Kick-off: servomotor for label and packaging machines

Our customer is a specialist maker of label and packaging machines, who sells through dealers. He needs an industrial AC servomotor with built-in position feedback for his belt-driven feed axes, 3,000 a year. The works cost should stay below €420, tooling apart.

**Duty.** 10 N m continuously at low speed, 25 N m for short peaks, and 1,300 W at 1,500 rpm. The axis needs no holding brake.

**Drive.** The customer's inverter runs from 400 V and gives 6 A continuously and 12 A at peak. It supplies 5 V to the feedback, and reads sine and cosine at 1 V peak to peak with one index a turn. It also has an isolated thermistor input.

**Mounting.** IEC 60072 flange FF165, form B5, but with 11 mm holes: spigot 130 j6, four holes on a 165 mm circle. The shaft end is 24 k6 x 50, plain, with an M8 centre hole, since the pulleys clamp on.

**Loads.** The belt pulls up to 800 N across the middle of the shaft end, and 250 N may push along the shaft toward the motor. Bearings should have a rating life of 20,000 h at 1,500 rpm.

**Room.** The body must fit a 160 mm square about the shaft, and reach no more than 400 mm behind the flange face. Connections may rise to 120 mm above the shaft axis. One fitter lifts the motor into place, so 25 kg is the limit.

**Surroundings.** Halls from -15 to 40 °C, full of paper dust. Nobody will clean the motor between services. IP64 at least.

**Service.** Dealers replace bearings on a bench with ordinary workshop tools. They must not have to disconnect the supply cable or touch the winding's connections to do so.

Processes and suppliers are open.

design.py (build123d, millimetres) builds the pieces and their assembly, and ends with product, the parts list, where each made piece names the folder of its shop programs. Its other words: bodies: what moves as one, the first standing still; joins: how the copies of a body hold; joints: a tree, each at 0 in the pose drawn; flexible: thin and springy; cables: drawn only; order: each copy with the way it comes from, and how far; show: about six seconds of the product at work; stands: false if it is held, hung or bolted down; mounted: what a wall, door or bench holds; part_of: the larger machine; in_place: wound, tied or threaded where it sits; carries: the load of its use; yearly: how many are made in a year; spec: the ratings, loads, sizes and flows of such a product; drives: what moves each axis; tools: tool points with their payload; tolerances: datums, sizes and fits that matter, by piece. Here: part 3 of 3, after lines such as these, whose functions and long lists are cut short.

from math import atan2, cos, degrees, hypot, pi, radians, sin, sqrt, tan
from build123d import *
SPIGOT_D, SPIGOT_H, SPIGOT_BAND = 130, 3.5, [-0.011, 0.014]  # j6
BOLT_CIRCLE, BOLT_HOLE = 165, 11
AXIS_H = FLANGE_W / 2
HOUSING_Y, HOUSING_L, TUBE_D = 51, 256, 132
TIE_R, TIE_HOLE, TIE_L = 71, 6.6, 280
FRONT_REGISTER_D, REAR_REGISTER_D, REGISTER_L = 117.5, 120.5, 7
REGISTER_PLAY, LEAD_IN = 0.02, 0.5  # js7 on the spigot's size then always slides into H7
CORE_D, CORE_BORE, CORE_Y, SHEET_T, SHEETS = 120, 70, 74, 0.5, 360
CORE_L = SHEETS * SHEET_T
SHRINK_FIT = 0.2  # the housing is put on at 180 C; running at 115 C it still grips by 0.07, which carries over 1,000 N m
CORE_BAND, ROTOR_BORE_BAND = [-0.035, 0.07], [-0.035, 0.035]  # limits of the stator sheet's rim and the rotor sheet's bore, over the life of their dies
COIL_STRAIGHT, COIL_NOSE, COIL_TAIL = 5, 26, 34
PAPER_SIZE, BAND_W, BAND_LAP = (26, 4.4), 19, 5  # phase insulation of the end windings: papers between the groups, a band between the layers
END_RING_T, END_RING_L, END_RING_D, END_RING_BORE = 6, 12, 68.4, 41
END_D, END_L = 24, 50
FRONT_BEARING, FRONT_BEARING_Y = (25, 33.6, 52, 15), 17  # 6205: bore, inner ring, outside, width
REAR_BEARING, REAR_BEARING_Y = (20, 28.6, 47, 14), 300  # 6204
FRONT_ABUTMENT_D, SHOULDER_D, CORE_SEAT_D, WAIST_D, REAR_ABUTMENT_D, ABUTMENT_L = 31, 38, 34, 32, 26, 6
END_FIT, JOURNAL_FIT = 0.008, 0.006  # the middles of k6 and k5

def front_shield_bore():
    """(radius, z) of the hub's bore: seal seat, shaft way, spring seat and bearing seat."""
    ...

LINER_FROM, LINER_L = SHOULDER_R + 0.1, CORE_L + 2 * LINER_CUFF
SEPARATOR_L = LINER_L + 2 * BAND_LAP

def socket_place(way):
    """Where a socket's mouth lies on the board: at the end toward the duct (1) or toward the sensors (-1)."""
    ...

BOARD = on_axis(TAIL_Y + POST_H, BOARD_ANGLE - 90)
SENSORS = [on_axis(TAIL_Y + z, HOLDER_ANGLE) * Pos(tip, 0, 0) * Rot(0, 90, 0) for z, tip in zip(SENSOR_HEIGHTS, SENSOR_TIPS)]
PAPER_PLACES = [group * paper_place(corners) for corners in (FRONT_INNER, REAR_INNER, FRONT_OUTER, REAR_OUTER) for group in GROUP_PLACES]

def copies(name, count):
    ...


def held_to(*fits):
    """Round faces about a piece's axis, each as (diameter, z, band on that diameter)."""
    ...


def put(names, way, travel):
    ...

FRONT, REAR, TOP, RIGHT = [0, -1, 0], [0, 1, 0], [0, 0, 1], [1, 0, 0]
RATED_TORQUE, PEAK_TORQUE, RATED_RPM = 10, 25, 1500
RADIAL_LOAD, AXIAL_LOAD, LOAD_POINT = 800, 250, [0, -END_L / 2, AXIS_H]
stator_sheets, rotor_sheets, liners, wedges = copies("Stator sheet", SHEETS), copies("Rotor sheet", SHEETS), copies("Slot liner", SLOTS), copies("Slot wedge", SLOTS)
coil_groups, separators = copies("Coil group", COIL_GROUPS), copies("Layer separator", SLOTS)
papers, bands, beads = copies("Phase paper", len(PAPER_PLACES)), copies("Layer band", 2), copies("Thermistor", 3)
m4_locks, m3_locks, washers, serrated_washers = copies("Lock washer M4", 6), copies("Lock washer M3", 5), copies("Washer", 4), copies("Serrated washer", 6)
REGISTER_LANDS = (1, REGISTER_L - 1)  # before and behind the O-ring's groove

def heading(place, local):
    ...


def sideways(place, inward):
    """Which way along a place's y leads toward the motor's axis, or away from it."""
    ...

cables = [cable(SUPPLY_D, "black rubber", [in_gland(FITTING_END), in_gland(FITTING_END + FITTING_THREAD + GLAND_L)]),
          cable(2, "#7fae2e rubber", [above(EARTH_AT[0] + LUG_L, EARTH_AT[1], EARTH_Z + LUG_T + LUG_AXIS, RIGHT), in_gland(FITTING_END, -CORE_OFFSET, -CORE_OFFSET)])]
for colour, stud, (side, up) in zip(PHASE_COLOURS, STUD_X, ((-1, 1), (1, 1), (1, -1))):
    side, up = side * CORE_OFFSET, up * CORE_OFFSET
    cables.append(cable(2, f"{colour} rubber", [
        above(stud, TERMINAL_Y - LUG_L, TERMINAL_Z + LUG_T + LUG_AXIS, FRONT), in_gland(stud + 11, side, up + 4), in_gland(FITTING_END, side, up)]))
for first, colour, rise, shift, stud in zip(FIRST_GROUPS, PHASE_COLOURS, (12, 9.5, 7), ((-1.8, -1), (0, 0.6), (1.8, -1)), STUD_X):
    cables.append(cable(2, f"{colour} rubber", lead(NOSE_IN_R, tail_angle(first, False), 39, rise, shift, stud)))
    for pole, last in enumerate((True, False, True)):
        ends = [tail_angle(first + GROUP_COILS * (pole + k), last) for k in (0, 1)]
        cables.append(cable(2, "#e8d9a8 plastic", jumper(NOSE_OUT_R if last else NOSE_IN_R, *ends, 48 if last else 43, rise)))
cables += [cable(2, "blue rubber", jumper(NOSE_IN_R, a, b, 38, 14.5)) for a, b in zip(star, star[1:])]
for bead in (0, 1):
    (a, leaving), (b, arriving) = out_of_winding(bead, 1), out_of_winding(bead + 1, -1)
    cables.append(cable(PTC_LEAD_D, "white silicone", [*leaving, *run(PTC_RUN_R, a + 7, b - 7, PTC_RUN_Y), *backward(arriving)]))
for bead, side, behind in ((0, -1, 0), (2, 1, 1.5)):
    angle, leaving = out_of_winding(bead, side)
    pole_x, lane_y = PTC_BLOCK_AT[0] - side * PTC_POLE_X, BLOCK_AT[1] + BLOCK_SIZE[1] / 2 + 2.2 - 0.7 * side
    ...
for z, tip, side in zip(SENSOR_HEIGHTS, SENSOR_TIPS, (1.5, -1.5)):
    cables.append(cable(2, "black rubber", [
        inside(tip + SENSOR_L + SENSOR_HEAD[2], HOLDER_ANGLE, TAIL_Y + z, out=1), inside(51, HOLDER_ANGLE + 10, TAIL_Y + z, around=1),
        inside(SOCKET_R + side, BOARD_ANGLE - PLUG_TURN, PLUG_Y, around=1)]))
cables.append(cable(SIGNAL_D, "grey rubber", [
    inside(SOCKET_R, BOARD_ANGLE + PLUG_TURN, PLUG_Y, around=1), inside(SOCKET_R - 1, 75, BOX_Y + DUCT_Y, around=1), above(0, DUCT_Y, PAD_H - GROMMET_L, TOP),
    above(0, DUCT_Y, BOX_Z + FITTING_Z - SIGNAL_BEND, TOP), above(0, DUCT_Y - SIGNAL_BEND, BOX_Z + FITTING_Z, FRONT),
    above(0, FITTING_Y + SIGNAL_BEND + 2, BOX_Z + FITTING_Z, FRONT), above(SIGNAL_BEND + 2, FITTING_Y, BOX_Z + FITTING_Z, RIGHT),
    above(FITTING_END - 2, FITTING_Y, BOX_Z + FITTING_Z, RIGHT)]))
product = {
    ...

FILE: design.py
    # The fits that keep both cores tight, the bearings free and the air gap even, and the two that the machine takes
    "tolerances": {
        "Housing": held_to((CORE_D - SHRINK_FIT, HOUSING_L / 2, "JS7"), (FRONT_REGISTER_D, REGISTER_L, "H7"), (REAR_REGISTER_D, HOUSING_L - REGISTER_L, "H7")),
        "Stator sheet": held_to((CORE_D, SHEET_T / 2, CORE_BAND)),
        "Rotor sheet": held_to((CORE_SEAT_D, SHEET_T / 2, ROTOR_BORE_BAND)),
        "Front shield": held_to(*[(FRONT_REGISTER_D - REGISTER_PLAY, HOUSING_Y + z, "js7") for z in REGISTER_LANDS],
                                (2 * front_shield_bore()[-2][0], FRONT_BEARING_Y, "JS6"), (SPIGOT_D, -SPIGOT_H / 2, SPIGOT_BAND)),
        "Rear shield": held_to(*[(REAR_REGISTER_D - REGISTER_PLAY, -z, "js7") for z in REGISTER_LANDS], (REAR_BEARING[2], 0, "H6")),
        "Shaft": held_to((END_D + END_FIT, -END_L / 2, "js6"),
                         *[(bore + JOURNAL_FIT, y + width / 2, "js5") for (bore, _, _, width), y in ((FRONT_BEARING, FRONT_BEARING_Y), (REAR_BEARING, REAR_BEARING_Y))]),
    },
    "cables": cables,
    "order": [
        {"group": "stator", "steps": [
            {"put": stator_sheets[:1]},
            *[put(sheet, REAR, 2) for sheet in stator_sheets[1:]],
            put(liners, REAR, LINER_L + 5),
            put(separators, REAR, SEPARATOR_L + 5),
            {"put": bands, "in_place": "wound"},
            put(beads, REAR, BAND_W + 5),  # taped to the rear band, so that the coils close over them
            {"put": coil_groups, "in_place": "wound"},  # wound on a former and drawn in through the slot mouths
            put(wedges, FRONT, LINER_L + COIL_NOSE),
            *[put(paper_copy, heading(place, (0, sideways(place, n < len(papers) / 2), 0)), 7) for n, (paper_copy, place) in enumerate(zip(papers, PAPER_PLACES))],
            {"put": ["Front lacing-1", "Rear lacing-1"], "in_place": "tied"},
        ]},
        {"group": "rotor core", "steps": [
            {"put": rotor_sheets[:1]},
            *[put(sheet, REAR, 2) for sheet in rotor_sheets[1:]],
            put("Rotor cage-1", REAR, CORE_L + 2 * END_RING_L),
        ]},
        {"group": "rear end", "steps": [
            {"put": ["Rear shield-1"]},
            put(["Rear bearing inner ring-1", "Rear bearing outer ring-1"], FRONT, 25),
            put("Bore circlip-1", FRONT, 10),
            put("Rear O-ring-1", FRONT, 15),
        ]},
        {"group": "rotor", "steps": [
            {"put": ["Shaft-1"]},
            put("@rotor core", REAR, 280),  # heated to 400 C, it drops onto its shoulder; it is never pressed on cold
            put(["Front bearing inner ring-1", "Front bearing outer ring-1"], FRONT, 90),
            put("@rear end", REAR, 45),
            put("Shaft circlip-1", REAR, 35),
            put("Duct gasket-1", TOP, 10),
            put("Signal grommet-1", TOP, 20),  # with the signal cable in it
            put("Duct-1", TOP, 10),
            put(serrated_washers[4:], TOP, 25),
            put(copies("Duct screw", 2), TOP, 35),
        ]},
        {"group": "front end", "steps": [
            {"put": ["Front shield-1"]},
            put("Wave spring-1", REAR, 50),
            put("Front O-ring-1", REAR, 10),
        ]},
        {"group": "sensor head", "steps": [
            {"put": ["Sensor holder-1"]},
            put(["Track sensor-1", "Index sensor-1"], heading(SENSORS[0], (0, 0, 1)), 25),
        ]},

        {"group": "amplifier", "steps": [
            {"put": ["Encoder board-1"]},
            put(["Output header-1", "Sensor header-1"], REAR, 10),
        ]},
        {"group": "cover", "steps": [{"put": ["Rear cover-1"]}, put("Cover O-ring-1", FRONT, 10)]},
        {"group": "box", "steps": [
            {"put": ["Terminal box-1"]},
            put(copies("Fitting seal", 2), RIGHT, 5),
            put(["Power gland-1", "Signal socket-1"], RIGHT, 15),
            put("Duct sleeve-1", REAR, 10),
        ]},
        {"group": "lid", "steps": [{"put": ["Lid-1"]}, put("Lid gasket-1", [0, 0, -1], 5)]},
        {"put": ["Housing-1"]},
        put("@stator", REAR, 270),
        put("Dowel-1", FRONT, 15),
        put("Dowel-2", REAR, 15),
        put("Box gasket-1", TOP, 10),
        put("@box", TOP, 10),
        put("Earth strap-1", TOP, 30),
        put(serrated_washers[:4], TOP, 30),
        put(copies("Box screw", 4), TOP, 40),
        put("Lead grommet-1", TOP, 40),
        put("@rotor", REAR, 370),  # the duct slides onto its sleeve; the rotor comes out the same way once the plug in the box is pulled
        put("@front end", FRONT, 115),
        put(copies("Tie washer", 4), REAR, 40),
        put(copies("Tie bolt", 4), REAR, TIE_L + 40),
        put("Shaft seal-1", FRONT, 65),
        {"put": ["Key-1"], "path": [[-5, 0, 0], [0, 30, 0]]},
        put("Encoder wheel-1", REAR, 35),
        put("Wheel washer-1", REAR, 15),
        put("Lock washer M5-1", REAR, 15),
        put("Wheel screw-1", REAR, 25),
        {"put": ["@sensor head"], "path": [heading(SENSORS[0], (0, 0, 1.5)), [0, 35, 0]]},
        put("@amplifier", REAR, 30),
        put(copies("Holder washer", 2), REAR, 30),
        put(m3_locks[:4], REAR, 30),
        put(copies("Holder screw", 2) + copies("Board screw", 2), REAR, 35),
        *[{"put": [plug], "path": [heading(BOARD * socket_place(way), (0, 0, 6)), [0, 30, 0]]} for plug, way in (("Signal plug-1", 1), ("Sensor plug-1", -1))],
        {"put": ["Signal plug-2"], "path": [[-7, 0, 0], [0, 0, 25]]},
        put(["Terminal block-1", "Thermistor block-1"], TOP, 25),
        put(m4_locks[:2] + m3_locks[4:], TOP, 25),
        put([*copies("Block screw", 2), "Thermistor block screw-1"], TOP, 30),
        put(copies("Phase lug", 3), TOP, 20),
        put([*copies("Supply lug", 3), "Earth lug-1"], TOP, 25),  # the machine's builder fits these four with his cable
        put(washers, TOP, 25),
        put(m4_locks[2:], TOP, 25),
        put([*copies("Terminal nut", 3), "Earth screw-1"], TOP, 30),
        put("@cover", REAR, 15),
        put(copies("Cover screw", 4), REAR, 20),
        put("@lid", TOP, 10),
        put(copies("Lid screw", 4), TOP, 25),
        put(["Rating plate-1", "Warning label-1", "Round label-1"], TOP, 10),
        put(copies("Plate rivet", 2), TOP, 10),
    ],
    "show": [{"move": {"shaft": 90}, "seconds": 1}, {"move": {"shaft": 1170}, "seconds": 3, "steady": True}, {"move": {"shaft": 0}, "seconds": 2}],
    "stands": False,
    "mounted": ["Front shield-1"],
    "part_of": "servo axis of a machine",
    "carries": [{"on": ["Shaft-1"], "newtons": RADIAL_LOAD}],
    "spec": {
        "grams": 20000,
        "volts": 400, "watts": 1300, "ip": 64,
        "mates": [["Front shield-1", f"PCD {BOLT_CIRCLE}"]],
        "loads": [{"joint": "shaft", "newton_metres": PEAK_TORQUE}, {"on": "Shaft-1", "newtons": RADIAL_LOAD, "way": [0, 0, -1], "at": LOAD_POINT},
                  {"on": "Shaft-1", "newtons": AXIAL_LOAD, "way": REAR, "at": [0, -END_L, AXIS_H]}],
    },
}
